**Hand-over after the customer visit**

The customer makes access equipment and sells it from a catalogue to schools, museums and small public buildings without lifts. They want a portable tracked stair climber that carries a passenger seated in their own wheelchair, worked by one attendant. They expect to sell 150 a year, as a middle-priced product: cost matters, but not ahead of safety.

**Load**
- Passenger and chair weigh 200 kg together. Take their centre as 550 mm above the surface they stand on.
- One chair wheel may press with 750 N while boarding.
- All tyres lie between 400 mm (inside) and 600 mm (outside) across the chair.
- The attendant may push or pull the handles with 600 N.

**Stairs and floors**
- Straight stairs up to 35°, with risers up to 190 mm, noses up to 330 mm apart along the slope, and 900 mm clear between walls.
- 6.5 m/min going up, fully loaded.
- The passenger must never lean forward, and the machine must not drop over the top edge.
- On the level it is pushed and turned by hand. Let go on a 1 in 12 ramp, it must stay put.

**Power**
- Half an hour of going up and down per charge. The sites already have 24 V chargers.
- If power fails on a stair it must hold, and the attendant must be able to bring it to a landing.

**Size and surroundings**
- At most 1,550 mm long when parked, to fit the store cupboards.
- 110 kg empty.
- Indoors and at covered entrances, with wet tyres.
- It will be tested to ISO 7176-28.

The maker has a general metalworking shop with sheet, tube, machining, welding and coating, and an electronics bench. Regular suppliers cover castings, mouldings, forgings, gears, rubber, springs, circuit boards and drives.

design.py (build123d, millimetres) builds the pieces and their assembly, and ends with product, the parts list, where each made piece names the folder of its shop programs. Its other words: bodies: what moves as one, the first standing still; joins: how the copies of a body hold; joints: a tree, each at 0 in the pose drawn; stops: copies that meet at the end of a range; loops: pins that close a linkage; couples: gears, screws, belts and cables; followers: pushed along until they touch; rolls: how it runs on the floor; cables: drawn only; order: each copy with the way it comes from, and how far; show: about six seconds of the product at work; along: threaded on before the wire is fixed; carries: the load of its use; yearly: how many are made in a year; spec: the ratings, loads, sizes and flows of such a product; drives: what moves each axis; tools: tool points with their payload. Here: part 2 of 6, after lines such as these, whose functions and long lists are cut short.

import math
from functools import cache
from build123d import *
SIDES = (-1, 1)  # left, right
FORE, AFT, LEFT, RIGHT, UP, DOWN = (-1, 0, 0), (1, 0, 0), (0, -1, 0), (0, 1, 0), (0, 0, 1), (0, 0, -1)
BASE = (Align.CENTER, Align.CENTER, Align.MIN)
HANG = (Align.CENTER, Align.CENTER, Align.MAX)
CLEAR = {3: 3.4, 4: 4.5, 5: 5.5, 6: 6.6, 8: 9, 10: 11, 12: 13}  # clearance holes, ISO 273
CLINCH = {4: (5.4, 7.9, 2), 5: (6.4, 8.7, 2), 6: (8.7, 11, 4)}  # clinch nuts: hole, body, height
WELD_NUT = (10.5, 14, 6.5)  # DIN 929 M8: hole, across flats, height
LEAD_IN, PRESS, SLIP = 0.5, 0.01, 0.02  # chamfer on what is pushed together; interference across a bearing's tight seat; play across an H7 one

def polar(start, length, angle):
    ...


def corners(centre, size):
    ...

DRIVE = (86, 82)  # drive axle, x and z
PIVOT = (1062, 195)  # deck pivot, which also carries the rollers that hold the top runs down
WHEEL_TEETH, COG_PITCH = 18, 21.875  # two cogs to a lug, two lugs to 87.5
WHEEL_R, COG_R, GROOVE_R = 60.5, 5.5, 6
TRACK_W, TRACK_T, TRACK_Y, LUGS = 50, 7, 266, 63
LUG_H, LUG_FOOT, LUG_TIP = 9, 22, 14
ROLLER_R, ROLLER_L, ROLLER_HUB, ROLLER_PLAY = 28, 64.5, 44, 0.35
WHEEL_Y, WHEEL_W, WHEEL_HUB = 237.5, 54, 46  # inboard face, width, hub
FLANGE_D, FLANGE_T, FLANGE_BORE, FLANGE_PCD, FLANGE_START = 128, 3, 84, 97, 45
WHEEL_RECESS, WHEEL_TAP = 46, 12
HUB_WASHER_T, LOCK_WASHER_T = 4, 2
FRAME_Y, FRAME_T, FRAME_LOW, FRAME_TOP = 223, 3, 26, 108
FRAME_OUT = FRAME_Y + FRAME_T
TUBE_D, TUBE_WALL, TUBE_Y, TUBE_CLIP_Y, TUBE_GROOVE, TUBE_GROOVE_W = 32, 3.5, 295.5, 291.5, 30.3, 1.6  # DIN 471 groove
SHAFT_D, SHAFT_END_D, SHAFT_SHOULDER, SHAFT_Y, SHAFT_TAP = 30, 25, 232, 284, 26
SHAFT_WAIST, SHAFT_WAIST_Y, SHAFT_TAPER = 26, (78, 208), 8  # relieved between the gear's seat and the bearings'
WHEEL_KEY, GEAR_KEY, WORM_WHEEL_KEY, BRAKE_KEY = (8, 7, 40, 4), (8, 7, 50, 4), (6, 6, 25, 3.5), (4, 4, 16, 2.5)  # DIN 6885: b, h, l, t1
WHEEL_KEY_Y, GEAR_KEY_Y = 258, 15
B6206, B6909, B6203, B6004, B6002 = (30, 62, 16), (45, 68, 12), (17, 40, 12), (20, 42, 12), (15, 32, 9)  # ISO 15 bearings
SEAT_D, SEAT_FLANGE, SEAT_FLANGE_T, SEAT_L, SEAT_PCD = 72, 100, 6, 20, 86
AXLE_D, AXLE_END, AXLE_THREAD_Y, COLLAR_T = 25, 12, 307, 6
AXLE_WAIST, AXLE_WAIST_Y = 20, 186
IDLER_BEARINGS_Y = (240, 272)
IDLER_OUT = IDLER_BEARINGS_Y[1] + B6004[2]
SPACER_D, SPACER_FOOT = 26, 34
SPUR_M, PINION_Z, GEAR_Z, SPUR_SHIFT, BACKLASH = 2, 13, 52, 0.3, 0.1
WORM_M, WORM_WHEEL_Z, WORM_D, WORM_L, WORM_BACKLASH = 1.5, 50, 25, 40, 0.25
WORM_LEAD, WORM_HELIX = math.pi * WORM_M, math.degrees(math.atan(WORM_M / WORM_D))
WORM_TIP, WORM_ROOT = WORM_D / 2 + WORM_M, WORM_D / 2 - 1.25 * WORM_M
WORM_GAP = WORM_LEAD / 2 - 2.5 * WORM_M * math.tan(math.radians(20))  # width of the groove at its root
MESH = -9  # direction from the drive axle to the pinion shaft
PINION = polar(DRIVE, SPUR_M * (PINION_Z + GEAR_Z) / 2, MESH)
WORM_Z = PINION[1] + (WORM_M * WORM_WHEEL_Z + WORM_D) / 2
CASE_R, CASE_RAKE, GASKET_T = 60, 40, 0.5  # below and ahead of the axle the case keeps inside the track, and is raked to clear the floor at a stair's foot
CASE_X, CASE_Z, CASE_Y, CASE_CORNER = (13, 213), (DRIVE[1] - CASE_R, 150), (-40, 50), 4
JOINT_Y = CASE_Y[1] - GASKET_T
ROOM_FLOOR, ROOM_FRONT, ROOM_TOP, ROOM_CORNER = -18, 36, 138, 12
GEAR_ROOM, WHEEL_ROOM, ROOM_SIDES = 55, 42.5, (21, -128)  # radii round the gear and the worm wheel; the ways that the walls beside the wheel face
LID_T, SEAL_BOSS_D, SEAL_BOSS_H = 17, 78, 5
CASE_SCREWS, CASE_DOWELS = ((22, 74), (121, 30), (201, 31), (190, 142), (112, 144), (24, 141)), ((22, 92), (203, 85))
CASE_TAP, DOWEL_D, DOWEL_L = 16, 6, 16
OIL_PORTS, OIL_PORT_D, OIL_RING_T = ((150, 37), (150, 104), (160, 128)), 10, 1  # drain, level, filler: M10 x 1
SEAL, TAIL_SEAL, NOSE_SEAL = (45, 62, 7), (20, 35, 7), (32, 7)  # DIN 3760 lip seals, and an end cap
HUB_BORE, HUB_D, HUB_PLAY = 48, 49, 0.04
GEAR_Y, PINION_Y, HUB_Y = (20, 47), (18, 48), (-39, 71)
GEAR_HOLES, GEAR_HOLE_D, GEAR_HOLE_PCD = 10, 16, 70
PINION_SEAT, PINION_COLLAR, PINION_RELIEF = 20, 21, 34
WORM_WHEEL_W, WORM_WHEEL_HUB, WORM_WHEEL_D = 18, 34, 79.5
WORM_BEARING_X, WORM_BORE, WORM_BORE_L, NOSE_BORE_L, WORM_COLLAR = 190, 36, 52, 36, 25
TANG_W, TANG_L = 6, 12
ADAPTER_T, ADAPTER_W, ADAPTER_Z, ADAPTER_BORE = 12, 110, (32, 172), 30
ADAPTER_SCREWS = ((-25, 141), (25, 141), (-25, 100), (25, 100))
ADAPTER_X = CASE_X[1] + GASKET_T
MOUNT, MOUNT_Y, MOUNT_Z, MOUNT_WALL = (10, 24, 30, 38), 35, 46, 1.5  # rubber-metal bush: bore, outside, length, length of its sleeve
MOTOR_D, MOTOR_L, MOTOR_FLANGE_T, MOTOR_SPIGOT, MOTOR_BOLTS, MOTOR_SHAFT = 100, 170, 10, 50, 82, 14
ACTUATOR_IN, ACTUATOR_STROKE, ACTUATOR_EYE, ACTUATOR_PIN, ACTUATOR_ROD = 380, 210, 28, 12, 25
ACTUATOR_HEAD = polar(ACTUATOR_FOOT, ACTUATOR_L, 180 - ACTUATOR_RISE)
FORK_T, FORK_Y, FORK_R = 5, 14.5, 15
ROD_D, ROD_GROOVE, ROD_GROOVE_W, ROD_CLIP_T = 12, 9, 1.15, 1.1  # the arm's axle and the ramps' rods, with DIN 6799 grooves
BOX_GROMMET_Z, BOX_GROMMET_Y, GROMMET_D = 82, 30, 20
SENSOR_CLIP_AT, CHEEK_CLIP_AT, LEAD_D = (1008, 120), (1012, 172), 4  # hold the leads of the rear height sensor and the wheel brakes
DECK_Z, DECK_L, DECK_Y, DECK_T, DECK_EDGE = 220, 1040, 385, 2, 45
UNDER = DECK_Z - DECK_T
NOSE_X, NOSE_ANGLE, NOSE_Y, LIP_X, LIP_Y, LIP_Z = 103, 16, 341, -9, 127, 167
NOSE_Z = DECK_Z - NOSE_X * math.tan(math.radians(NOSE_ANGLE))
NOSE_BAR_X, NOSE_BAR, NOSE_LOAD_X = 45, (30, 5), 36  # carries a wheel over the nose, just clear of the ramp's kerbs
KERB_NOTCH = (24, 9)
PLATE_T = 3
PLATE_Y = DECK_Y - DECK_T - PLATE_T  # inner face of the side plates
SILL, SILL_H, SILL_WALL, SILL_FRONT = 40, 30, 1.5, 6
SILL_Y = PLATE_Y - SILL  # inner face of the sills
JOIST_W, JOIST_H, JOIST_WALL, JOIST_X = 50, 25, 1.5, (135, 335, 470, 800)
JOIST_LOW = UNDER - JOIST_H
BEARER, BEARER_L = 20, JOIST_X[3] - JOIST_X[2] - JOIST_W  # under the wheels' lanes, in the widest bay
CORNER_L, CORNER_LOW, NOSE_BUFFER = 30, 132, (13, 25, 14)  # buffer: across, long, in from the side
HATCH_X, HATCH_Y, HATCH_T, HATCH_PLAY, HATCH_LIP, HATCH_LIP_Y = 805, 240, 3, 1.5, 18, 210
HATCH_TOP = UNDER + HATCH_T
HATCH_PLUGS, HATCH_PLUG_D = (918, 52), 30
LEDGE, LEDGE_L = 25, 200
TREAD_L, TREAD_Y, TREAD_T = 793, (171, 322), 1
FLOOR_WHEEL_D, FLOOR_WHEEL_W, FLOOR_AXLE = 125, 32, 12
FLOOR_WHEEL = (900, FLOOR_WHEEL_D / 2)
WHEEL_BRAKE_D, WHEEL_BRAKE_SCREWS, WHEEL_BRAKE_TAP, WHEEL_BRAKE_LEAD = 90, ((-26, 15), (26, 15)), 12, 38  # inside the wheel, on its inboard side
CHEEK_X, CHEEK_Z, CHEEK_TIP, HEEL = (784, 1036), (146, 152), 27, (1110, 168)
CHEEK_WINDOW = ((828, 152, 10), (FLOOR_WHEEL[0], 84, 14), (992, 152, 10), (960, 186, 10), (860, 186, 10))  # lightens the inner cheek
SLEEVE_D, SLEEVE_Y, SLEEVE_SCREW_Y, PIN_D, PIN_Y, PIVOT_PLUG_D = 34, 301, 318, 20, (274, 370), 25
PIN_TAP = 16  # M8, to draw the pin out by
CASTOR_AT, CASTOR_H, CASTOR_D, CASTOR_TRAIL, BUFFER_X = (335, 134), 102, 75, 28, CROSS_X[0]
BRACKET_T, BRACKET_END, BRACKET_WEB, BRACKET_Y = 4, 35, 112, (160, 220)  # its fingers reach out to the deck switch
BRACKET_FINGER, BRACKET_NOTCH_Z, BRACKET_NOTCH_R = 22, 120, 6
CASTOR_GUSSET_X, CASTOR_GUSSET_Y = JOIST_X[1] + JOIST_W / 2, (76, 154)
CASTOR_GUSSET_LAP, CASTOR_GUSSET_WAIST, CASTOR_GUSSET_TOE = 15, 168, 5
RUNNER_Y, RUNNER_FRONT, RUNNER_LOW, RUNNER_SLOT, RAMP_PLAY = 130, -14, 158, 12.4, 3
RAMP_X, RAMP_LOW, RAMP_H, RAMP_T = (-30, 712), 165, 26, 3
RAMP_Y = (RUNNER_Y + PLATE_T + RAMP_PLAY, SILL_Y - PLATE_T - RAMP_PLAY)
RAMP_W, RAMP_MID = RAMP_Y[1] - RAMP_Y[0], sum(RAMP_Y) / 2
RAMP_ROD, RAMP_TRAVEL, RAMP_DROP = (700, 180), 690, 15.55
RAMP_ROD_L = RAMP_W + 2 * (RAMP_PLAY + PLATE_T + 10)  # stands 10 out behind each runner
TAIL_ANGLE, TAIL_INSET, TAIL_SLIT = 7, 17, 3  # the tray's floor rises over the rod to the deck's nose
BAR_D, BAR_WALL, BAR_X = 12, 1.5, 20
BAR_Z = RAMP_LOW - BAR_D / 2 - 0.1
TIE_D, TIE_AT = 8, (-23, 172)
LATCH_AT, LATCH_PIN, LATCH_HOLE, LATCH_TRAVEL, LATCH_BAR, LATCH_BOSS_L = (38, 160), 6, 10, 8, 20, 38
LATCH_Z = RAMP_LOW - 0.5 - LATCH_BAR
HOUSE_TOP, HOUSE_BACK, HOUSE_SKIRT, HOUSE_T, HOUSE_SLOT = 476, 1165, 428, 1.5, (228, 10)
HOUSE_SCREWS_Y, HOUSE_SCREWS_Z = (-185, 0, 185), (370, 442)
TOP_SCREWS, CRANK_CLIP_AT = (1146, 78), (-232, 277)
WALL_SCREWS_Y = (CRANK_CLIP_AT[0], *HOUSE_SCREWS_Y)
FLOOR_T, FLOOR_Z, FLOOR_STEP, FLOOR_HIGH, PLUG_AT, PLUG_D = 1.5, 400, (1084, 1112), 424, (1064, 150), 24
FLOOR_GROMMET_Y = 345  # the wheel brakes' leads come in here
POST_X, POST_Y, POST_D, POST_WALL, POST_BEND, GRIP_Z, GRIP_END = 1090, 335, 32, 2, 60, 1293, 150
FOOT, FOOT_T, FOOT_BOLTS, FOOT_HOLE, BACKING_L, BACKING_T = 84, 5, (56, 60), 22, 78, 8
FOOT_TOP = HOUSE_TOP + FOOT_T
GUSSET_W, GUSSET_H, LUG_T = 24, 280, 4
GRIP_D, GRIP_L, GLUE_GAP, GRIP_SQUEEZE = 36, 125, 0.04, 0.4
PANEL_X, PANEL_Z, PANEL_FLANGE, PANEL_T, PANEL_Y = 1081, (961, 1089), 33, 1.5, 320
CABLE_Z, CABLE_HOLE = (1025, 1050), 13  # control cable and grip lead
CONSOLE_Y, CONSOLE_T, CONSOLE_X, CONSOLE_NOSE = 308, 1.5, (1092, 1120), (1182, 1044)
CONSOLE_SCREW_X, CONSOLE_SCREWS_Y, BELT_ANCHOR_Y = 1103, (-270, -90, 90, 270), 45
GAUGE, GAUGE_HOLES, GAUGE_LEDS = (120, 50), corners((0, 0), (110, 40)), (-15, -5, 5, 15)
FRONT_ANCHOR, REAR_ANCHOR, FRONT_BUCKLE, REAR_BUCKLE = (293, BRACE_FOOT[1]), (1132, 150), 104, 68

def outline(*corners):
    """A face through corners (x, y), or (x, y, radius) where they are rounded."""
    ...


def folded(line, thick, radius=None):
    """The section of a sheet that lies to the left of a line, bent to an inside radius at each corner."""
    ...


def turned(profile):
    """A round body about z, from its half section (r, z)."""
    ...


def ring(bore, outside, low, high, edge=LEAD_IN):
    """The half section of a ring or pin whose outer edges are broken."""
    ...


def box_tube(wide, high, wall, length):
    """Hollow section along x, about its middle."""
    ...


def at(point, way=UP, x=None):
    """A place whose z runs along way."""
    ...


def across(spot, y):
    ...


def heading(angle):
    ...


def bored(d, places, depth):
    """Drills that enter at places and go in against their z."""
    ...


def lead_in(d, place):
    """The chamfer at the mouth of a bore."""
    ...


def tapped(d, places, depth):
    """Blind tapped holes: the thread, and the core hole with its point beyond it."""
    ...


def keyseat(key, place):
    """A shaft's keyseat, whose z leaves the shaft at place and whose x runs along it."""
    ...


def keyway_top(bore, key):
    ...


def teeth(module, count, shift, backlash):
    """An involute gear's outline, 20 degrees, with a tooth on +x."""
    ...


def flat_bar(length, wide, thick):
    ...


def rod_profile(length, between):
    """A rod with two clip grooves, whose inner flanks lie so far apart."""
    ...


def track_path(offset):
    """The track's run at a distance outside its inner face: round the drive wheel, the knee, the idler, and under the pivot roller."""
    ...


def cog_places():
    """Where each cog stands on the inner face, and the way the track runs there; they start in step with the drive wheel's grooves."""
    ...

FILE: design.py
@cache
def track_section():
    places = [Location(point, angle) for point, angle in cog_places()]
    lug = outline((-LUG_FOOT / 2 - 1, 2.2 - TRACK_T), (-LUG_TIP / 2, -TRACK_T - LUG_H), (LUG_TIP / 2, -TRACK_T - LUG_H), (LUG_FOOT / 2 + 1, 2.2 - TRACK_T))
    with BuildSketch() as section:
        add(Face(Wire(track_path(TRACK_T)), [Wire(track_path(0))]))
        with Locations(*places):
            Circle(COG_R)
        with Locations(*places[::2]):
            add(lug)
    return section.sketch


def make_track():
    with BuildPart() as track:  # its steel cords lie on the pitch line, and nylon fabric faces the cogs
        extrude(track_section(), amount=TRACK_W / 2, both=True)
    return track.part


def wheel_rim():
    """The outside of a track wheel, from its inboard face to its outer one."""
    return [(FLANGE_D / 2 - LEAD_IN, 0), (FLANGE_D / 2, LEAD_IN), (FLANGE_D / 2, FLANGE_T), (WHEEL_R, FLANGE_T), (WHEEL_R, WHEEL_W - LEAD_IN), (WHEEL_R - LEAD_IN, WHEEL_W)]


def track_wheel(profile, hub):
    with BuildPart() as wheel:
        add(turned(profile))
        with BuildSketch(Plane.XY.offset(FLANGE_T)):
            with PolarLocations(WHEEL_R, WHEEL_TEETH):
                Circle(GROOVE_R)
        extrude(amount=WHEEL_W, mode=Mode.SUBTRACT)
        with BuildSketch(Plane.XY.offset(WHEEL_W - WHEEL_RECESS)):
            Circle(FLANGE_BORE / 2)
            Circle(hub / 2, mode=Mode.SUBTRACT)
        extrude(amount=WHEEL_RECESS, mode=Mode.SUBTRACT)
        add(tapped(5, [Pos(Z=WHEEL_W) * p for p in PolarLocations(FLANGE_PCD / 2, 4, FLANGE_START)], WHEEL_TAP), mode=Mode.SUBTRACT)
    return wheel.part


DRIVE_HUB_END, IDLER_HUB = SHAFT_Y + 1 - WHEEL_Y, WHEEL_HUB + 8


def drive_wheel_profile():
    bore, low = SHAFT_END_D / 2, SHAFT_SHOULDER - WHEEL_Y
    return [(bore, low + LEAD_IN), (bore + LEAD_IN, low), (19, low), (19, 0), *wheel_rim(), (FLANGE_BORE / 2, WHEEL_W), (FLANGE_BORE / 2, DRIVE_HUB_END), (bore + LEAD_IN, DRIVE_HUB_END), (bore, DRIVE_HUB_END - LEAD_IN)]


def make_drive_wheel():
    with BuildPart() as wheel:
        add(track_wheel(drive_wheel_profile(), WHEEL_HUB))
        Box(keyway_top(SHAFT_END_D, WHEEL_KEY), WHEEL_KEY[0], 3 * WHEEL_W, align=(Align.MIN, Align.CENTER, Align.CENTER), mode=Mode.SUBTRACT)
    return wheel.part


def idler_wheel_profile():
    seat, waist, end = (B6004[1] - PRESS) / 2, WORM_BORE / 2, IDLER_OUT + 1 - WHEEL_Y
    inner, outer = IDLER_BEARINGS_Y[0] + B6004[2] - WHEEL_Y, IDLER_BEARINGS_Y[1] - WHEEL_Y
    return [(seat, LEAD_IN), (seat + LEAD_IN, 0), *wheel_rim(), (FLANGE_BORE / 2, WHEEL_W), (FLANGE_BORE / 2, end), (seat + LEAD_IN, end), (seat, end - LEAD_IN), (seat, outer), (waist, outer), (waist, inner), (seat, inner)]


def make_idler_wheel():
    return track_wheel(idler_wheel_profile(), IDLER_HUB)


def make_wheel_flange():
    with BuildPart() as flange:
        with BuildSketch():
            Circle(FLANGE_D / 2)
            Circle(FLANGE_BORE / 2, mode=Mode.SUBTRACT)
            with PolarLocations(FLANGE_PCD / 2, 4, FLANGE_START):
                Circle(CLEAR[5] / 2, mode=Mode.SUBTRACT)
        extrude(amount=FLANGE_T)
    return flange.part


def make_hub_washer():
    with BuildPart() as washer:
        Cylinder(WHEEL_HUB / 2, HUB_WASHER_T, align=BASE)
        Hole(CLEAR[12] / 2)
    return washer.part


def roller_profile():
    bore, tread = (TUBE_D + ROLLER_PLAY) / 2, ROLLER_L - TRACK_W - 1
    return [(bore, LEAD_IN), (bore + LEAD_IN, 0), (ROLLER_HUB / 2, 0), (ROLLER_HUB / 2, tread - 6), (ROLLER_R, tread), (ROLLER_R, ROLLER_L - 1), (ROLLER_R - 1, ROLLER_L), (bore + LEAD_IN, ROLLER_L), (bore, ROLLER_L - LEAD_IN)]


def make_roller():
    return turned(roller_profile())


def drive_shaft_profile():
    seat, end = (SHAFT_D + PRESS) / 2, SHAFT_END_D / 2 - 0.01  # k5 for the bearings
    inner, outer = SHAFT_WAIST_Y
    half = [(seat, inner), (SHAFT_WAIST / 2, inner + SHAFT_TAPER), (SHAFT_WAIST / 2, outer - SHAFT_TAPER), (seat, outer),
            (seat, SHAFT_SHOULDER - LEAD_IN), (seat - LEAD_IN, SHAFT_SHOULDER), (end, SHAFT_SHOULDER), (end, SHAFT_Y - 1), (end - 1, SHAFT_Y), (0, SHAFT_Y)]
    return half + [(r, -z) for r, z in half[::-1]]


SHAFT_KEYS = [(WHEEL_KEY, SHAFT_END_D / 2, -WHEEL_KEY_Y), (GEAR_KEY, SHAFT_D / 2, GEAR_KEY_Y), (WHEEL_KEY, SHAFT_END_D / 2, WHEEL_KEY_Y)]


def make_drive_shaft():
    with BuildPart() as shaft:
        add(turned(drive_shaft_profile()))
        add([keyseat(key, at((r, 0, z), AFT)) for key, r, z in SHAFT_KEYS], mode=Mode.SUBTRACT)
        add(tapped(12, [at((0, 0, s * SHAFT_Y), (0, 0, s)) for s in SIDES], SHAFT_TAP), mode=Mode.SUBTRACT)
    return shaft.part


def bearing_seat_profile():
    seat, floor, flange = (B6206[1] - PRESS) / 2, SEAT_L - B6206[2], SEAT_L - SEAT_FLANGE_T
    return [(27, 0), (SEAT_D / 2 - 1, 0), (SEAT_D / 2, 1), (SEAT_D / 2, flange), (SEAT_FLANGE / 2, flange), (SEAT_FLANGE / 2, SEAT_L - LEAD_IN), (SEAT_FLANGE / 2 - LEAD_IN, SEAT_L),
            (seat + LEAD_IN, SEAT_L), (seat, SEAT_L - LEAD_IN), (seat, floor), (27, floor)]


def make_bearing_seat():
    with BuildPart() as seat:
        add(turned(bearing_seat_profile()))
        with Locations((0, 0, SEAT_L)), PolarLocations(SEAT_PCD / 2, 4, 45):
            Hole(CLEAR[5] / 2)
    return seat.part


def idler_axle_profile():
    journal, shoulder = B6004[0] / 2 - 0.005, IDLER_OUT - 0.5
    half = [(AXLE_WAIST / 2, AXLE_WAIST_Y), (AXLE_D / 2, AXLE_WAIST_Y + 10), (AXLE_D / 2, FRAME_Y), (journal, FRAME_Y), (journal, shoulder - 1), (journal - 1, shoulder),
            (AXLE_END / 2, shoulder), (AXLE_END / 2, AXLE_THREAD_Y - 1.2), (AXLE_END / 2 - 1.2, AXLE_THREAD_Y), (0, AXLE_THREAD_Y)]
    return half + [(r, -z) for r, z in half[::-1]]


def make_idler_axle():
    return turned(idler_axle_profile())


def axle_spacer_profile():
    length, bore = IDLER_BEARINGS_Y[0] - FRAME_OUT, B6004[0] / 2 + 0.1
    return [(bore, 0), (SPACER_FOOT / 2, 0), (SPACER_FOOT / 2, 6), (SPACER_D / 2, 10), (SPACER_D / 2, length), (bore, length)]


def make_axle_spacer():
    return turned(axle_spacer_profile())


def make_axle_collar():
    with BuildPart() as collar:
        Cylinder(SPACER_D / 2, COLLAR_T, align=BASE)
        Hole(CLEAR[12] / 2)
    return collar.part


def bearing_spacer_profile():
    return ring(B6004[0] + 0.2, SPACER_D, 0, IDLER_BEARINGS_Y[1] - IDLER_BEARINGS_Y[0] - B6004[2], 0.3)


def make_bearing_spacer():
    return turned(bearing_spacer_profile())


# ---------------------------------------------------------------- Reducer
def case_outline():
    (front, back), (low, top) = CASE_X, CASE_Z
    chin = DRIVE[0] - CASE_R * math.tan(math.radians(CASE_RAKE / 2))
    corners = [(back, low), (back, top), (front, top), (front, low + (chin - front) * math.tan(math.radians(CASE_RAKE)))]
    return outline((chin, low, CASE_R), *[(*corner, CASE_CORNER) for corner in corners])


def rake_line(out):
    """The ends of a line that runs along the case's raked face, so far outside it."""
    middle = polar(DRIVE, CASE_R + out, -90 - CASE_RAKE)
    return [polar(middle, along, -CASE_RAKE) for along in (-CASE_R, CASE_R / 2)]


def room_outlines():
    """Two pockets that run into each other: one for the worm and its wheel, and a round one for the output gear."""
    def on_wall(way, z):
        x0, z0 = polar(PINION, WHEEL_ROOM, way)
        return x0 - (z - z0) * math.tan(math.radians(way)), z

    rear, under = ROOM_SIDES
    sump = polar(PINION, WHEEL_ROOM / math.cos(math.radians((rear - under) / 2)), (rear + under) / 2)
    worm_room = outline((*sump, WHEEL_ROOM), (*on_wall(rear, ROOM_TOP), ROOM_CORNER), (ROOM_FRONT, ROOM_TOP, ROOM_CORNER), (*on_wall(under, 2 * WORM_Z - ROOM_TOP), ROOM_CORNER))
    return [worm_room, Pos(*DRIVE) * Face(Wire.make_circle(GEAR_ROOM))]


# Bores in each wall, from its inner face: place, diameter, depth. The bearings are pressed on their shafts first, and their standing outer rings slide into H7 seats
WALL_BORES = [(DRIVE, B6909[1] + SLIP, B6909[2]), (DRIVE, SEAL[1] - PRESS, B6909[2] + SEAL[2]), (DRIVE, HUB_BORE, LID_T + SEAL_BOSS_H), (PINION, B6203[1] + SLIP, B6203[2]), (PINION, PINION_RELIEF, B6203[2] + 2)]


def wall_bores(y, way):
    """Seats of both shafts and the seal, with a lead-in on each bearing's."""
    tools = [tool for spot, d, depth in WALL_BORES for tool in bored(d, [at(across(spot, y), way)], depth)]
    return tools + [lead_in(d, at(across(spot, y), way)) for spot, d in ((DRIVE, B6909[1]), (PINION, B6203[1]))]


def make_reducer_case():
    with BuildPart() as case:
        with BuildSketch(Plane.XZ.offset(-JOINT_Y)):
            add(case_outline())
        extrude(amount=JOINT_Y - CASE_Y[0] - SEAL_BOSS_H)
        with Locations(at(across(DRIVE, CASE_Y[0]), RIGHT)):
            Cylinder(SEAL_BOSS_D / 2, SEAL_BOSS_H, align=BASE)
        with BuildSketch(Plane.XZ.offset(-JOINT_Y)):
            add(room_outlines())
        extrude(amount=JOINT_Y - ROOM_FLOOR, mode=Mode.SUBTRACT)
        add(wall_bores(ROOM_FLOOR, RIGHT), mode=Mode.SUBTRACT)
        back, front = at((CASE_X[1], 0, WORM_Z), AFT), at((CASE_X[0], 0, WORM_Z), FORE)
        add(bored(B6004[1], [back], CASE_X[1] - WORM_BEARING_X) + bored(WORM_BORE, [back], WORM_BORE_L) + bored(B6002[1] - PRESS, [front], NOSE_BORE_L), mode=Mode.SUBTRACT)
        add([lead_in(B6004[1], back), lead_in(B6002[1], front)], mode=Mode.SUBTRACT)
        add(tapped(6, [at(across(spot, JOINT_Y), RIGHT) for spot in CASE_SCREWS], CASE_TAP), mode=Mode.SUBTRACT)
        add(bored(DOWEL_D, [at(across(spot, JOINT_Y), RIGHT) for spot in CASE_DOWELS], DOWEL_L / 2), mode=Mode.SUBTRACT)
        add(tapped(6, [at((CASE_X[1], y, z), AFT) for y, z in ADAPTER_SCREWS], 12), mode=Mode.SUBTRACT)
    return case.part


def make_reducer_lid():
    with BuildPart() as lid:
        with BuildSketch(Plane.XZ):
            add(case_outline())
            with Locations(*CASE_SCREWS):
                Circle(CLEAR[6] / 2, mode=Mode.SUBTRACT)
            with Locations(*OIL_PORTS):
                Circle(OIL_PORT_D / 2, mode=Mode.SUBTRACT)
        extrude(amount=-LID_T)
        with Locations(at(across(DRIVE, LID_T), RIGHT)):
            Cylinder(SEAL_BOSS_D / 2, SEAL_BOSS_H, align=BASE)
        add(bored(DOWEL_D + 0.03, [at(across(spot, 0), LEFT) for spot in CASE_DOWELS], DOWEL_L / 2 + 1), mode=Mode.SUBTRACT)
        add(wall_bores(0, LEFT), mode=Mode.SUBTRACT)
    return lid.part


def make_lid_gasket():
    with BuildPart() as gasket:
        with BuildSketch(Plane.XZ):
            add(case_outline())
            add(room_outlines(), mode=Mode.SUBTRACT)
            with Locations(*CASE_SCREWS, *CASE_DOWELS):
                Circle(CLEAR[6] / 2, mode=Mode.SUBTRACT)
        extrude(amount=GASKET_T)
    return gasket.part


def make_adapter_gasket():
    reach, wide = CASE_Z[1] - WORM_Z, 2 * (-CASE_Y[0] - SEAL_BOSS_H)
    with BuildPart() as gasket:
        with BuildSketch():
            RectangleRounded(2 * reach, wide, CASE_CORNER)
            Circle(B6004[1] / 2 + 0.2, mode=Mode.SUBTRACT)
            with Locations(*[(z - WORM_Z, y) for y, z in ADAPTER_SCREWS]):
                Circle(CLEAR[6] / 2, mode=Mode.SUBTRACT)
        extrude(amount=GASKET_T)
    return gasket.part


SPIGOT_L, TAIL_SEAL_DEEP = ADAPTER_X - WORM_BEARING_X - B6004[2], TAIL_SEAL[2] + 3


def make_motor_adapter():
    """Holds the worm's thrust bearing and tail seal, carries the motor, and takes the reducer's torque to the frame. Its z is the worm's axis; its x points up."""
    low, high = (z - WORM_Z for z in ADAPTER_Z)
    with BuildPart() as adapter:
        with BuildSketch():
            with Locations(((low + high) / 2, 0)):
                RectangleRounded(high - low, ADAPTER_W, 8)
        extrude(amount=ADAPTER_T)
        Cylinder(B6004[1] / 2 - 0.02, SPIGOT_L, align=HANG)
        with Locations(at((0, 0, -SPIGOT_L), DOWN)):
            CounterSinkHole((TAIL_SEAL[1] - PRESS) / 2, TAIL_SEAL[1] / 2 + LEAD_IN, TAIL_SEAL_DEEP, 90)
        with Locations((0, 0, ADAPTER_T)):
            Hole(ADAPTER_BORE / 2)
            Hole(MOTOR_SPIGOT / 2 + 0.02, 3)
            with Locations(*[(z - WORM_Z, y) for y, z in ADAPTER_SCREWS]):
                CounterBoreHole(CLEAR[6] / 2, 5.5, 6.5)
            with GridLocations(MOTOR_BOLTS, MOTOR_BOLTS, 2, 2):
                Hole(3)  # M6
            with Locations(*[(MOUNT_Z - WORM_Z, s * MOUNT_Y) for s in SIDES]):
                Hole(MOUNT[0] / 2)  # M10
    return adapter.part


def gear_tip(count, shift, module=SPUR_M):
    return module * (count / 2 + 1 + shift)


def output_gear_profile():
    bore, seat, hub, tip = (SHAFT_D + HUB_PLAY) / 2, (B6909[0] + PRESS) / 2, HUB_D / 2, gear_tip(GEAR_Z, -SPUR_SHIFT)
    low, high = HUB_Y
    return [(bore, low + LEAD_IN), (bore + LEAD_IN, low), (seat - 1, low), (seat, low + 2), (seat, ROOM_FLOOR), (hub, ROOM_FLOOR), (hub, GEAR_Y[0]), (tip, GEAR_Y[0]), (tip, GEAR_Y[1]),
            (hub, GEAR_Y[1]), (hub, CASE_Y[1]), (seat, CASE_Y[1]), (seat, high - 2), (seat - 1, high), (bore + LEAD_IN, high), (bore, high - LEAD_IN)]


def make_output_gear():
    """One piece with the hollow hub that the drive shaft passes through."""
    with BuildPart() as gear:
        add(turned([(r, z) for r, z in output_gear_profile() if r <= HUB_D / 2]))
        with BuildSketch(Plane.XY.offset(GEAR_Y[0])):
            add(teeth(SPUR_M, GEAR_Z, -SPUR_SHIFT, BACKLASH))
            Circle(B6909[0] / 2, mode=Mode.SUBTRACT)
            with PolarLocations(GEAR_HOLE_PCD / 2, GEAR_HOLES):
                Circle(GEAR_HOLE_D / 2, mode=Mode.SUBTRACT)
        extrude(amount=GEAR_Y[1] - GEAR_Y[0])
        Box(keyway_top(SHAFT_D, GEAR_KEY), GEAR_KEY[0], 4 * HUB_Y[1], align=(Align.MIN, Align.CENTER, Align.CENTER), mode=Mode.SUBTRACT)
    return gear.part


def pinion_shaft_profile():
    journal, seat, tip = (B6203[0] + PRESS) / 2, PINION_SEAT / 2, gear_tip(PINION_Z, SPUR_SHIFT)
    low, high = ROOM_FLOOR - B6203[2], CASE_Y[1] + B6203[2]
    return [(0, low), (journal - LEAD_IN, low), (journal, low + LEAD_IN), (journal, ROOM_FLOOR), (seat - LEAD_IN, ROOM_FLOOR), (seat, ROOM_FLOOR + LEAD_IN), (seat, PINION_Y[0]), (tip, PINION_Y[0]), (tip, PINION_Y[1]),
            (PINION_COLLAR / 2, PINION_Y[1]), (PINION_COLLAR / 2, CASE_Y[1]), (journal, CASE_Y[1]), (journal, high - LEAD_IN), (journal - LEAD_IN, high), (0, high)]


def make_pinion_shaft():
    with BuildPart() as shaft:
        add(turned([(r, z) for r, z in pinion_shaft_profile() if r <= PINION_COLLAR / 2]))
        with BuildSketch(Plane.XY.offset(PINION_Y[0])):
            add(teeth(SPUR_M, PINION_Z, SPUR_SHIFT, BACKLASH))
        extrude(amount=PINION_Y[1] - PINION_Y[0])
        add(keyseat(WORM_WHEEL_KEY, at((PINION_SEAT / 2, 0, 0), AFT)), mode=Mode.SUBTRACT)
    return shaft.part


def wheel_section(y):
    """The worm wheel's teeth at a distance from its middle, where they lean with the thread and rise round the worm."""
    rise = WORM_D / 2 - math.sqrt((WORM_D / 2) ** 2 - y**2)
    twist = math.degrees(y * math.tan(math.radians(WORM_HELIX)) / (WORM_M * WORM_WHEEL_Z / 2))
    return Pos(Z=y) * Rot(Z=twist) * teeth(WORM_M, WORM_WHEEL_Z, 0.6 * rise / WORM_M, WORM_BACKLASH)  # the flanks are eased toward their ends, where the oil enters


def make_worm_wheel():
    """Throated: its teeth wrap round the worm and touch it along lines."""
    rim, apart = WORM_WHEEL_W / 2, WORM_Z - PINION[1]
    bore, hub, low, high = PINION_SEAT / 2 + 0.01, WORM_WHEEL_HUB / 2, ROOM_FLOOR, PINION_Y[0]
    with BuildPart() as wheel:
        loft([wheel_section(y) for y in (-rim, 0, rim)])
        Cylinder(WORM_WHEEL_D / 2, 2 * WORM_WHEEL_W, mode=Mode.INTERSECT)
        Torus(apart, apart - gear_tip(WORM_WHEEL_Z, 0, WORM_M) + 0.1, mode=Mode.SUBTRACT)
        add(turned([(0, low), (12, low), (12, low + 1.5), (hub, low + 1.5), (hub, high), (0, high)]))
        with Locations((0, 0, high)):
            CounterSinkHole(bore, bore + LEAD_IN, counter_sink_angle=90)
        Box(keyway_top(PINION_SEAT, WORM_WHEEL_KEY), WORM_WHEEL_KEY[0], 4 * PINION_Y[0], align=(Align.MIN, Align.CENTER, Align.CENTER), mode=Mode.SUBTRACT)
    return wheel.part


WORM_JOURNAL = round(CASE_X[0] + NOSE_SEAL[1] + 2 - PINION[0])  # the nose bearing's outer face
WORM_NOSE = WORM_JOURNAL - 1
WORM_THRUST = WORM_BEARING_X - PINION[0]  # shoulder of the thrust bearing, from the middle of the thread
WORM_CLIP = WORM_THRUST + B6004[2]
WORM_TAIL = WORM_CLIP + 20


def worm_profile():
    front, back, core, end = (B6002[0] + PRESS) / 2, (B6004[0] + PRESS) / 2, WORM_ROOT - 0.1, WORM_L / 2
    low, shoulder = WORM_NOSE, WORM_JOURNAL + B6002[2]
    return [(0, low), (front - LEAD_IN, low), (front, low + LEAD_IN), (front, shoulder), (back, shoulder), (back, -end - 16), (core, -end - 12), (core, -end - 4), (WORM_TIP, -end), (WORM_TIP, end), (core, end + 4),
            (core, end + 12), (WORM_COLLAR / 2, end + 15), (WORM_COLLAR / 2, WORM_THRUST), (back, WORM_THRUST), (back, WORM_CLIP), (9.5, WORM_CLIP), (9.5, WORM_CLIP + 1.3), (back, WORM_CLIP + 1.3),  # DIN 471 groove
            (back, WORM_TAIL - LEAD_IN), (back - LEAD_IN, WORM_TAIL), (0, WORM_TAIL)]


def make_worm():
    """Single start, right hand; the groove is on +x in the middle. The motor's tang drives the slot in its tail."""
    flank = 3 * WORM_M * math.tan(math.radians(20))
    section = Plane.XZ * outline((WORM_ROOT, -WORM_GAP / 2), (WORM_ROOT + 3 * WORM_M, -WORM_GAP / 2 - flank), (WORM_ROOT + 3 * WORM_M, WORM_GAP / 2 + flank), (WORM_ROOT, WORM_GAP / 2))
    groove = Solid.sweep(section, Wire([Edge.make_helix(WORM_LEAD, WORM_LEAD, WORM_ROOT)]), is_frenet=True)
    with BuildPart() as worm:
        add(turned(worm_profile()))
        for k in range(-6, 6):
            add(Pos(Z=k * WORM_LEAD) * groove, mode=Mode.SUBTRACT)
        with Locations((0, 0, WORM_TAIL)):
            Box(TANG_W + 0.1, WORM_COLLAR, TANG_L - 4, align=HANG, mode=Mode.SUBTRACT)
    return worm.part


def worm_place():
    """The worm, turned so that its groove takes the wheel's top tooth."""
    step = 360 / WORM_WHEEL_Z
    tooth = -math.radians((MESH - 90 + step / 2) % step - step / 2) * WORM_M * WORM_WHEEL_Z / 2
    return at((PINION[0], 0, WORM_Z), AFT, DOWN) * Rot(Z=-360 * tooth / WORM_LEAD)


# ---------------------------------------------------------------- Deck
def make_deck_plate():
    low, lip_top = DECK_Z - DECK_EDGE, NOSE_Z + LIP_X * math.tan(math.radians(NOSE_ANGLE))
    with BuildPart() as plate:
        with BuildSketch(Plane.YZ):
            add(folded([(DECK_Y, low), (DECK_Y, DECK_Z), (-DECK_Y, DECK_Z), (-DECK_Y, low)], DECK_T))
        extrude(amount=DECK_L)
        with BuildSketch(Plane.XY.offset(UNDER)):
            with Locations((0, 0)):
                Rectangle(2 * (NOSE_X + 5), 2 * NOSE_Y, align=Align.CENTER)
            with Locations((HATCH_X, 0)):
                Rectangle(DECK_L, 2 * HATCH_Y, align=(Align.MIN, Align.CENTER))
        extrude(amount=DECK_T, mode=Mode.SUBTRACT)
        with BuildSketch(Plane.XZ):  # the nose slopes down to the ramps
            add(folded([(NOSE_X + 10, DECK_Z), (NOSE_X, DECK_Z), (0, NOSE_Z)], DECK_T))
        extrude(amount=NOSE_Y - DECK_T, both=True)
        with BuildSketch(Plane.XZ):  # and is turned down between them
            add(folded([(NOSE_X / 2, (DECK_Z + NOSE_Z) / 2), (LIP_X, lip_top), (LIP_X, LIP_Z)], DECK_T))
        extrude(amount=LIP_Y, both=True)
        with Locations(*[at((0, s * (y + way * RAMP_T / 2), NOSE_Z), heading(NOSE_ANGLE + 90), heading(NOSE_ANGLE)) for s in SIDES for y, way in zip(RAMP_Y, (1, -1))]):
            Box(2 * KERB_NOTCH[0], KERB_NOTCH[1], 4 * DECK_T, mode=Mode.SUBTRACT)  # the ramps' kerbs pass here
    return plate.part


def make_sill():
    return box_tube(SILL, SILL_H, SILL_WALL, DECK_L - SILL_FRONT)


def make_joist():
    return box_tube(JOIST_W, JOIST_H, JOIST_WALL, 2 * SILL_Y)


def make_wheel_bearer():
    return box_tube(BEARER, BEARER, JOIST_WALL, BEARER_L)


NOSE_BAR_L = RAMP_W + 2 * RAMP_PLAY


def make_nose_bar():
    return flat_bar(NOSE_BAR_L, *NOSE_BAR)


def under_nose(x):
    return x, NOSE_Z + x * math.tan(math.radians(NOSE_ANGLE)) - DECK_T / math.cos(math.radians(NOSE_ANGLE))


def make_hatch_ledge():
    return box_tube(LEDGE, LEDGE, JOIST_WALL, LEDGE_L)


def cheek():
    """The corners of the cheek that carries a floor wheel, from the rear."""
    return [(CHEEK_X[1], CHEEK_Z[1], 3), (FLOOR_WHEEL[0], CHEEK_TIP, 26), (CHEEK_X[0], CHEEK_Z[0], 3)]


def make_side_plate():
    top = UNDER - DECK_T
    with BuildPart() as plate:
        with BuildSketch(Plane.XZ):
            add(outline((DECK_L, HOUSE_TOP, 4), (HOUSE_BACK, HOUSE_TOP, 4), (HOUSE_BACK, HOUSE_SKIRT, 20), (*HEEL, 25), (CHEEK_X[1], HEEL[1]), *cheek(), (CHEEK_X[0], top), (DECK_L, top)))
            with Locations(PIVOT):
                Circle(PIVOT_PLUG_D / 2, mode=Mode.SUBTRACT)
            with Locations(FLOOR_WHEEL):
                Circle(4.15, mode=Mode.SUBTRACT)
        extrude(amount=PLATE_T / 2, both=True)
    return plate.part


def runner_front(front):
    """The corners of a runner's front end, from its upper edge, which butts on the first joist and carries the deck's nose."""
    joist, step = JOIST_X[0] - JOIST_W / 2, LATCH_AT[0] + LATCH_BAR
    high, tip = under_nose(NOSE_X - 3), under_nose(0)
    return [(joist, JOIST_LOW), (joist, high[1]), high, tip, (front, tip[1], 5), (front, LATCH_Z, 8), (step, LATCH_Z, 5), (step + 16, RUNNER_LOW, 5)]

def runner_openings():
    with BuildSketch() as openings:
        with Locations((RAMP_ROD[0] - RAMP_TRAVEL / 2, RAMP_ROD[1])):  # the ramp's rod runs in this slot, and stops at its ends
            SlotCenterToCenter(RAMP_TRAVEL, RUNNER_SLOT)
        with Locations((BAR_X, BAR_Z)):
            Circle(BAR_D / 2 + 0.1)
    return openings.sketch


def make_inner_runner():
    end = JOIST_X[3] + 10
    with BuildPart() as runner:
        with BuildSketch(Plane.XZ):
            add(outline(*runner_front(RAMP_X[0] - 2), (end, RUNNER_LOW, 5), (end, JOIST_LOW)))
            add(runner_openings(), mode=Mode.SUBTRACT)
            with Locations(TIE_AT):
                Circle(TIE_D / 2 + 0.1, mode=Mode.SUBTRACT)
        extrude(amount=PLATE_T / 2, both=True)
    return runner.part


CHEEK_SCREWS = [(FLOOR_WHEEL[0] + x, FLOOR_WHEEL[1] + z) for x, z in WHEEL_BRAKE_SCREWS]


def make_outer_runner():
    """Also the inner cheek of the floor wheel, which takes its brake's torque, and the inner wall of the pivot's fork."""
    step, end = JOIST_X[3] + JOIST_W, PIVOT[0] + 28
    with BuildPart() as runner:
        with BuildSketch(Plane.XZ):
            add(outline(*runner_front(RUNNER_FRONT), (CHEEK_X[0], RUNNER_LOW), *cheek()[::-1], (CHEEK_X[1], HEEL[1]), (end, HEEL[1], 20), (end, PIVOT[1] + 27, 20), (DECK_L + 8, PIVOT[1] + 27, 2),
                        (DECK_L + 4, UNDER - 4), (step + 10, UNDER - 4), (step, JOIST_LOW)))
            add([runner_openings(), outline(*CHEEK_WINDOW)], mode=Mode.SUBTRACT)
            with Locations(PIVOT):
                Circle(SLEEVE_D / 2 + 0.15, mode=Mode.SUBTRACT)
            with Locations(FLOOR_WHEEL):
                Circle(4.15, mode=Mode.SUBTRACT)
            with Locations(*CHEEK_SCREWS, CHEEK_CLIP_AT):
                Circle(CLEAR[5] / 2, mode=Mode.SUBTRACT)
        extrude(amount=PLATE_T / 2, both=True)
    return runner.part


CORNER_H = UNDER - DECK_T - CORNER_LOW


def make_corner_fitting():
    with BuildPart() as fitting:
        with BuildSketch():
            add(folded([(CORNER_L, 0), (0, 0), (0, -SILL - PLATE_T)], PLATE_T))
        extrude(amount=CORNER_H / 2, both=True)
        add(bored(3, [at((0, -NOSE_BUFFER[2], 0), FORE)], PLATE_T), mode=Mode.SUBTRACT)  # M3
    return fitting.part


def make_front_bar():
    with BuildPart() as bar:
        Cylinder(BAR_D / 2, 2 * PLATE_Y)
        Hole(BAR_D / 2 - BAR_WALL)
    return bar.part


TIE_Y = RUNNER_Y + PLATE_T


def make_tie_bar():
    with BuildPart() as bar:
        Cylinder(TIE_D / 2, 2 * TIE_Y)
    return bar.part


def make_deck_fork():
    x, z = ACTUATOR_HEAD
    front, back = JOIST_X[2] - JOIST_W / 2, JOIST_X[2] + JOIST_W / 2
    with BuildPart() as fork:
        with BuildSketch(Plane.XZ):
            add(outline((front - 25, UNDER), (front - 25, JOIST_LOW + 4, 5), (x, z - FORK_R - 5, FORK_R), (back + 25, JOIST_LOW + 4, 5), (back + 25, UNDER), (back, UNDER), (back, JOIST_LOW), (front, JOIST_LOW), (front, UNDER)))
            with Locations(ACTUATOR_HEAD):
                Circle(ACTUATOR_PIN / 2 + 0.15, mode=Mode.SUBTRACT)
        extrude(amount=FORK_T / 2, both=True)
    return fork.part


def make_castor_bracket():
    """Hangs from two joists, inboard of the way of the ramp's rod."""
    apart = BUFFER_X - CASTOR_AT[0]
    with BuildPart() as bracket:
        with BuildSketch(Plane.YZ):
            add(folded([(BRACKET_WEB, JOIST_LOW), (BRACKET_WEB, CASTOR_H), (BRACKET_Y[0], CASTOR_H)], BRACKET_T))
        extrude(amount=apart / 2 + BRACKET_END, both=True)
        with Locations(*[(s * (apart / 2 - 8), sum(BRACKET_Y) / 2, CASTOR_H) for s in SIDES]):
            Box(BRACKET_FINGER, BRACKET_Y[1] - BRACKET_Y[0], BRACKET_T, align=BASE)
        with BuildSketch(Plane.XZ.offset(-BRACKET_WEB)):
            with Locations((0, JOIST_LOW)):
                RectangleRounded(CASTOR_AT[0] + BUFFER_X - 2 * CASTOR_GUSSET_X, 2 * (JOIST_LOW - BRACKET_NOTCH_Z), BRACKET_NOTCH_R)
        extrude(amount=-BRACKET_T, mode=Mode.SUBTRACT)
        add(bored(CLEAR[10], [at((s * apart / 2, CASTOR_AT[1], CASTOR_H + BRACKET_T)) for s in SIDES], BRACKET_T), mode=Mode.SUBTRACT)
    return bracket.part


def make_castor_gusset():
    """Stands on the bracket's foot, passes through its notch below the ramp's rod, and laps on the joist's rear wall, welded all round. Its x points outboard."""
    (inner, outer), leg = CASTOR_GUSSET_Y, BRACKET_WEB + BRACKET_T
    foot, notch, top = CASTOR_H + BRACKET_T, BRACKET_NOTCH_Z + BRACKET_NOTCH_R, JOIST_LOW + CASTOR_GUSSET_LAP
    with BuildPart() as gusset:
        with BuildSketch(Plane.XZ):
            add(outline((inner, top, 3), (inner, JOIST_LOW, 10), (BRACKET_WEB - BRACKET_T, notch, 3), (leg, notch), (leg, foot + CASTOR_GUSSET_TOE), (leg + CASTOR_GUSSET_TOE, foot),
                        (outer, foot), (outer, foot + CASTOR_GUSSET_TOE, 3), (leg, CASTOR_GUSSET_WAIST, 10), (leg, top, 3)))
        extrude(amount=PLATE_T / 2, both=True)
    return gusset.part


def pivot_sleeve_profile():
    bore, length = PIN_D / 2, PLATE_Y - SLEEVE_Y
    pocket = PIN_Y[1] - SLEEVE_Y
    return [(bore, LEAD_IN), (bore + LEAD_IN, 0), (SLEEVE_D / 2 - LEAD_IN, 0), (SLEEVE_D / 2, LEAD_IN), (SLEEVE_D / 2, length), (14, length), (14, pocket + 1), (bore + 1, pocket + 1), (bore, pocket)]


def make_pivot_sleeve():
    """Reamed in line with its fellow once the deck is welded."""
    with BuildPart() as sleeve:
        add(turned(pivot_sleeve_profile()))
        add(bored(6, [at((SLEEVE_D / 2, 0, SLEEVE_SCREW_Y - SLEEVE_Y), AFT)], SLEEVE_D / 2), mode=Mode.SUBTRACT)  # M6
    return sleeve.part


PIN_NECK, PIN_NECK_L = 17, 8


def pivot_pin_profile():
    r, length, neck = PIN_D / 2 - 0.02, PIN_Y[1] - PIN_Y[0], SLEEVE_SCREW_Y - PIN_Y[0]
    return [(0, 0), (r - 1, 0), (r, 2), (r, neck - PIN_NECK_L / 2), (PIN_NECK / 2, neck - PIN_NECK_L / 2), (PIN_NECK / 2, neck + PIN_NECK_L / 2), (r, neck + PIN_NECK_L / 2), (r, length - LEAD_IN), (r - LEAD_IN, length), (0, length)]


def make_pivot_pin():
    with BuildPart() as pin:
        add(turned(pivot_pin_profile()))
        add(tapped(8, [Pos(Z=PIN_Y[1] - PIN_Y[0])], PIN_TAP), mode=Mode.SUBTRACT)
    return pin.part


def wheel_sleeve_profile():
    return ring(8.2, FLOOR_AXLE - 0.05, 0, SILL, 0.3)


def make_wheel_sleeve():
    return turned(wheel_sleeve_profile())


def make_hatch():
    front, back = HATCH_X + HATCH_PLAY, DECK_L - HATCH_PLAY
    with BuildPart() as hatch:
        with BuildSketch(Plane.XY.offset(UNDER)):
            with Locations((front, 0)):
                Rectangle(back - front - 2 * HATCH_T - 1, 2 * (HATCH_Y - HATCH_PLAY), align=(Align.MIN, Align.CENTER))
        extrude(amount=HATCH_T)
        with BuildSketch(Plane.XZ):  # stiffening lip
            add(folded([(back, HATCH_TOP - HATCH_LIP), (back, HATCH_TOP), (front, HATCH_TOP)], HATCH_T))
        extrude(amount=HATCH_LIP_Y, both=True)
        add(bored(HATCH_PLUG_D, [at((HATCH_PLUGS[0], s * HATCH_PLUGS[1], HATCH_TOP)) for s in SIDES], HATCH_T), mode=Mode.SUBTRACT)
    return hatch.part


def make_grip_strip():
    with BuildPart() as strip:
        with BuildSketch(Plane.XZ):
            add(folded([(1, NOSE_Z + math.tan(math.radians(NOSE_ANGLE))), (NOSE_X, DECK_Z), (TREAD_L, DECK_Z)], TREAD_T, 2 * DECK_T))
        extrude(amount=(TREAD_Y[1] - TREAD_Y[0]) / 2, both=True)
    return strip.part


def make_ramp():
    """A tray with a kerb on each side. Its front edge lies on the floor; its tail is slit free, and bent up to lie on the rod."""
    half, top, tail = RAMP_W / 2, RAMP_LOW + RAMP_H, RAMP_W / 2 - TAIL_INSET
    rest = polar(RAMP_ROD, ROD_D / 2 + 0.1, TAIL_ANGLE + 90)
    root = rest[0] - (rest[1] - RAMP_LOW) / math.tan(math.radians(TAIL_ANGLE))
    with BuildPart() as ramp:
        with BuildSketch(Plane.YZ.offset(RAMP_X[0])):
            add(folded([(-half, top), (-half, RAMP_LOW), (half, RAMP_LOW), (half, top)], RAMP_T))
        extrude(amount=RAMP_X[1] - RAMP_X[0])
        fillet(ramp.edges().filter_by(Axis.Y).group_by(Axis.Z)[-1], 8)
        with Locations((root - 6, 0, RAMP_LOW)):
            Box(RAMP_X[1], 2 * (tail + TAIL_SLIT), RAMP_T, align=(Align.MIN, Align.CENTER, Align.MIN), mode=Mode.SUBTRACT)
        with BuildSketch(Plane.XZ):
            add(folded([(root - 10, RAMP_LOW), (root, RAMP_LOW), polar(rest, ROD_D / 2, TAIL_ANGLE)], RAMP_T))
        extrude(amount=tail, both=True)
        latch_holes = [at((LATCH_AT[0], s * (RAMP_MID - LATCH_AT[1]), RAMP_LOW), DOWN) for s in SIDES]  # one for each side that the ramp may serve
        add(bored(ROD_D + 0.1, [at(across(RAMP_ROD, half), RIGHT)], RAMP_W) + bored(LATCH_HOLE, latch_holes, RAMP_T), mode=Mode.SUBTRACT)
    return ramp.part


RAMP_CLIP_Y = RAMP_W / 2 + 0.2


def make_ramp_rod():
    return turned(rod_profile(RAMP_ROD_L, 2 * RAMP_CLIP_Y))


LATCH_OUT = LATCH_AT[1] - RUNNER_Y - PLATE_T


def make_latch_boss():
    """Holds the plunger under the ramp, whose sloping tail presses the pin down as it is stowed."""
    with BuildPart() as boss:
        Box(LATCH_BOSS_L, LATCH_BAR, LATCH_BAR, align=(Align.MIN, Align.CENTER, Align.CENTER))
        with Locations((LATCH_OUT, 0, 0)):
            Hole(6)  # M12 x 1.5
    return boss.part


# ---------------------------------------------------------------- Rear housing
FOOT_SCREWS = [spot for s in SIDES for spot in corners((POST_X, s * POST_Y), FOOT_BOLTS)]


def make_rear_housing():
    with BuildPart() as housing:
        with BuildSketch(Plane.XZ):
            add(folded([(HOUSE_BACK, HOUSE_SKIRT), (HOUSE_BACK, HOUSE_TOP), (DECK_L, HOUSE_TOP), (DECK_L, UNDER)], HOUSE_T))
        extrude(amount=PLATE_Y, both=True)
        with BuildSketch(Plane.XY.offset(HOUSE_TOP)):
            with Locations(*FOOT_SCREWS, *[(REAR_ANCHOR[0], s * REAR_ANCHOR[1]) for s in SIDES]):
                Circle(CLEAR[8] / 2)
            with Locations(*[(POST_X, s * POST_Y) for s in SIDES]):
                Circle(FOOT_HOLE / 2)
            with Locations(*[(TOP_SCREWS[0], s * TOP_SCREWS[1]) for s in SIDES]):
                Circle(CLEAR[5] / 2)
        extrude(amount=-HOUSE_T, mode=Mode.SUBTRACT)
        with BuildSketch(Plane.YZ.offset(DECK_L)):
            with Locations((0, HOUSE_SLOT[0])):
                SlotOverall(2 * HATCH_Y + 6, HOUSE_SLOT[1])
            with Locations(*[(y, HOUSE_SCREWS_Z[0]) for y in WALL_SCREWS_Y], CRANK_CLIP_AT):
                Circle(CLEAR[5] / 2)
        extrude(amount=HOUSE_T, mode=Mode.SUBTRACT)
        add(bored(CLEAR[5], [at((HOUSE_BACK, y, HOUSE_SCREWS_Z[1]), AFT) for y in HOUSE_SCREWS_Y], HOUSE_T), mode=Mode.SUBTRACT)
    return housing.part


FLOOR_X = (DECK_L + HOUSE_T, HOUSE_BACK - HOUSE_T)
FLOOR_NUTS = [at((FLOOR_X[0] + FLOOR_T, y, HOUSE_SCREWS_Z[0]), AFT) for y in WALL_SCREWS_Y] + [at((FLOOR_X[1] - FLOOR_T, y, HOUSE_SCREWS_Z[1]), FORE) for y in HOUSE_SCREWS_Y]
FLOOR_NUTS += [at((TOP_SCREWS[0], s * TOP_SCREWS[1], HOUSE_TOP - HOUSE_T - FLOOR_T), DOWN) for s in SIDES]
FLOOR_GROMMETS = [at((PLUG_AT[0], s * FLOOR_GROMMET_Y, FLOOR_Z), DOWN) for s in SIDES]


def make_housing_floor():
    """Closes the housing, and steps up over the room that the idlers and the landing arm take when the deck is tilted."""
    front, back, top = FLOOR_X[0], FLOOR_X[1], HOUSE_TOP - HOUSE_T
    with BuildPart() as floor:
        with BuildSketch(Plane.XZ):
            add(folded([(front + 4, FLOOR_Z), (FLOOR_STEP[0], FLOOR_Z), (FLOOR_STEP[1], FLOOR_HIGH), (back, FLOOR_HIGH), (back, HOUSE_SCREWS_Z[1] + 12)], FLOOR_T))
        extrude(amount=PLATE_Y - 5, both=True)
        with BuildSketch(Plane.XZ):
            add(folded([(front + FLOOR_T, HOUSE_SCREWS_Z[0] - 12), (front + FLOOR_T, FLOOR_Z), (front + 10, FLOOR_Z)], FLOOR_T))
        extrude(amount=12 - WALL_SCREWS_Y[0], both=True)
        with BuildSketch(Plane.XZ):
            add(folded([(back, HOUSE_SCREWS_Z[1]), (back, top), (TOP_SCREWS[0] - 10, top)], FLOOR_T))
        extrude(amount=TOP_SCREWS[1] + 12, both=True)
        add(bored(CLINCH[5][0], FLOOR_NUTS, FLOOR_T) + bored(PLUG_D + 0.3, [at((*PLUG_AT, FLOOR_Z + FLOOR_T))], FLOOR_T) + bored(GROMMET_D, FLOOR_GROMMETS, FLOOR_T), mode=Mode.SUBTRACT)
    return floor.part


def foot_plate(size, thick, hole):
    with BuildPart() as plate:
        with BuildSketch():
            RectangleRounded(*size, 6)
            Circle(FOOT_HOLE / 2, mode=Mode.SUBTRACT)
            with GridLocations(*FOOT_BOLTS, 2, 2):
                Circle(hole / 2, mode=Mode.SUBTRACT)
        extrude(amount=thick)
    return plate.part


def make_backing_plate():
    return foot_plate((BACKING_L, 2 * (PLATE_Y - POST_Y)), BACKING_T, 8)  # M8


def make_anchor_plate():
    with BuildPart() as plate:  # spreads a rear strap's pull
        with BuildSketch():
            RectangleRounded(36, 50, 6)
            Circle(4, mode=Mode.SUBTRACT)  # M8
        extrude(amount=BACKING_T)
    return plate.part


# ---------------------------------------------------------------- Column
def make_foot_plate():
    return foot_plate((FOOT, FOOT), FOOT_T, CLEAR[8])


def bent_tube(points, radius, d, wall):
    """A tube in the x-z plane through three points, with one bend."""
    with BuildPart() as tube:
        with BuildLine(Plane.XZ) as path:
            FilletPolyline(*points, radius=radius)
        with BuildSketch(Plane(across(points[0], 0), z_dir=Vector(across(points[1], 0)) - Vector(across(points[0], 0)))):
            Circle(d / 2)
            Circle(d / 2 - wall, mode=Mode.SUBTRACT)
        sweep(path=path.line)
    return tube.part


UPRIGHT_H, UPRIGHT_ARM = GRIP_Z - FOOT_TOP, POST_Y - GRIP_END


def make_upright():
    with BuildPart() as upright:
        add(bent_tube([(0, 0), (0, UPRIGHT_H), (UPRIGHT_ARM, UPRIGHT_H)], POST_BEND, POST_D, POST_WALL))
        add(bored(CABLE_HOLE, [at((POST_D / 2, 0, z - FOOT_TOP), AFT) for z in CABLE_Z], POST_D / 2), mode=Mode.SUBTRACT)
    return upright.part


def make_gusset():
    with BuildPart() as gusset:
        with BuildSketch(Plane.XZ):
            add(outline((0, 0), (GUSSET_W, 0), (GUSSET_W, 8), (4, GUSSET_H, 2), (0, GUSSET_H)))
        extrude(amount=LUG_T / 2, both=True)
    return gusset.part


def tube(d, bore, length):
    with BuildPart() as piece:
        Cylinder(d / 2, length, align=BASE)
        Hole(bore / 2)
    return piece.part


def make_handgrip():
    return tube(GRIP_D, POST_D + GLUE_GAP, GRIP_L)


PANEL_NUTS = [(at((CONSOLE_SCREW_X, y, PANEL_Z[1] - PANEL_T), DOWN), 4) for y in CONSOLE_SCREWS_Y] + [(at((CONSOLE_SCREW_X, y, PANEL_Z[0] + PANEL_T)), 4) for y in CONSOLE_SCREWS_Y[::3]]
BELT_NUTS = [at((CONSOLE_SCREW_X, s * BELT_ANCHOR_Y, PANEL_Z[0] + PANEL_T)) for s in SIDES]


def make_cross_panel():
    back = PANEL_X + PANEL_FLANGE
    with BuildPart() as panel:
        with BuildSketch(Plane.XZ):
            add(folded([(back, PANEL_Z[1]), (PANEL_X, PANEL_Z[1]), (PANEL_X, PANEL_Z[0]), (back, PANEL_Z[0])], PANEL_T))
        extrude(amount=PANEL_Y, both=True)
        add(bored(POST_D, [at((POST_X, s * POST_Y, GRIP_Z)) for s in SIDES], GRIP_Z), mode=Mode.SUBTRACT)  # coped to the uprights
        add(bored(CLINCH[4][0], [place for place, _ in PANEL_NUTS], PANEL_T) + bored(WELD_NUT[0], BELT_NUTS, PANEL_T), mode=Mode.SUBTRACT)
    return panel.part


CONSOLE_TOP, CONSOLE_LOW = PANEL_Z[1] + CONSOLE_T, PANEL_Z[0] - CONSOLE_T
CONSOLE_LINE = [(CONSOLE_X[0], CONSOLE_LOW), (CONSOLE_X[1], CONSOLE_LOW), CONSOLE_NOSE, (CONSOLE_X[1], CONSOLE_TOP), (CONSOLE_X[0], CONSOLE_TOP)]


def on_console(y):
    """A place on the middle line of the console's face: z out of it, x across the machine."""
    (x0, z0), (x1, z1) = CONSOLE_LINE[3], CONSOLE_NOSE
    return at(((x0 + x1) / 2, y, (z0 + z1) / 2), (z0 - z1, 0, x1 - x0), RIGHT)


GAUGE_POSTS = [on_console(0) * Pos(x, y) for x, y in GAUGE_HOLES]
CONSOLE_SCREWS = [at((CONSOLE_SCREW_X, y, CONSOLE_TOP)) for y in CONSOLE_SCREWS_Y] + [at((CONSOLE_SCREW_X, y, CONSOLE_LOW), DOWN) for y in CONSOLE_SCREWS_Y[::3]]
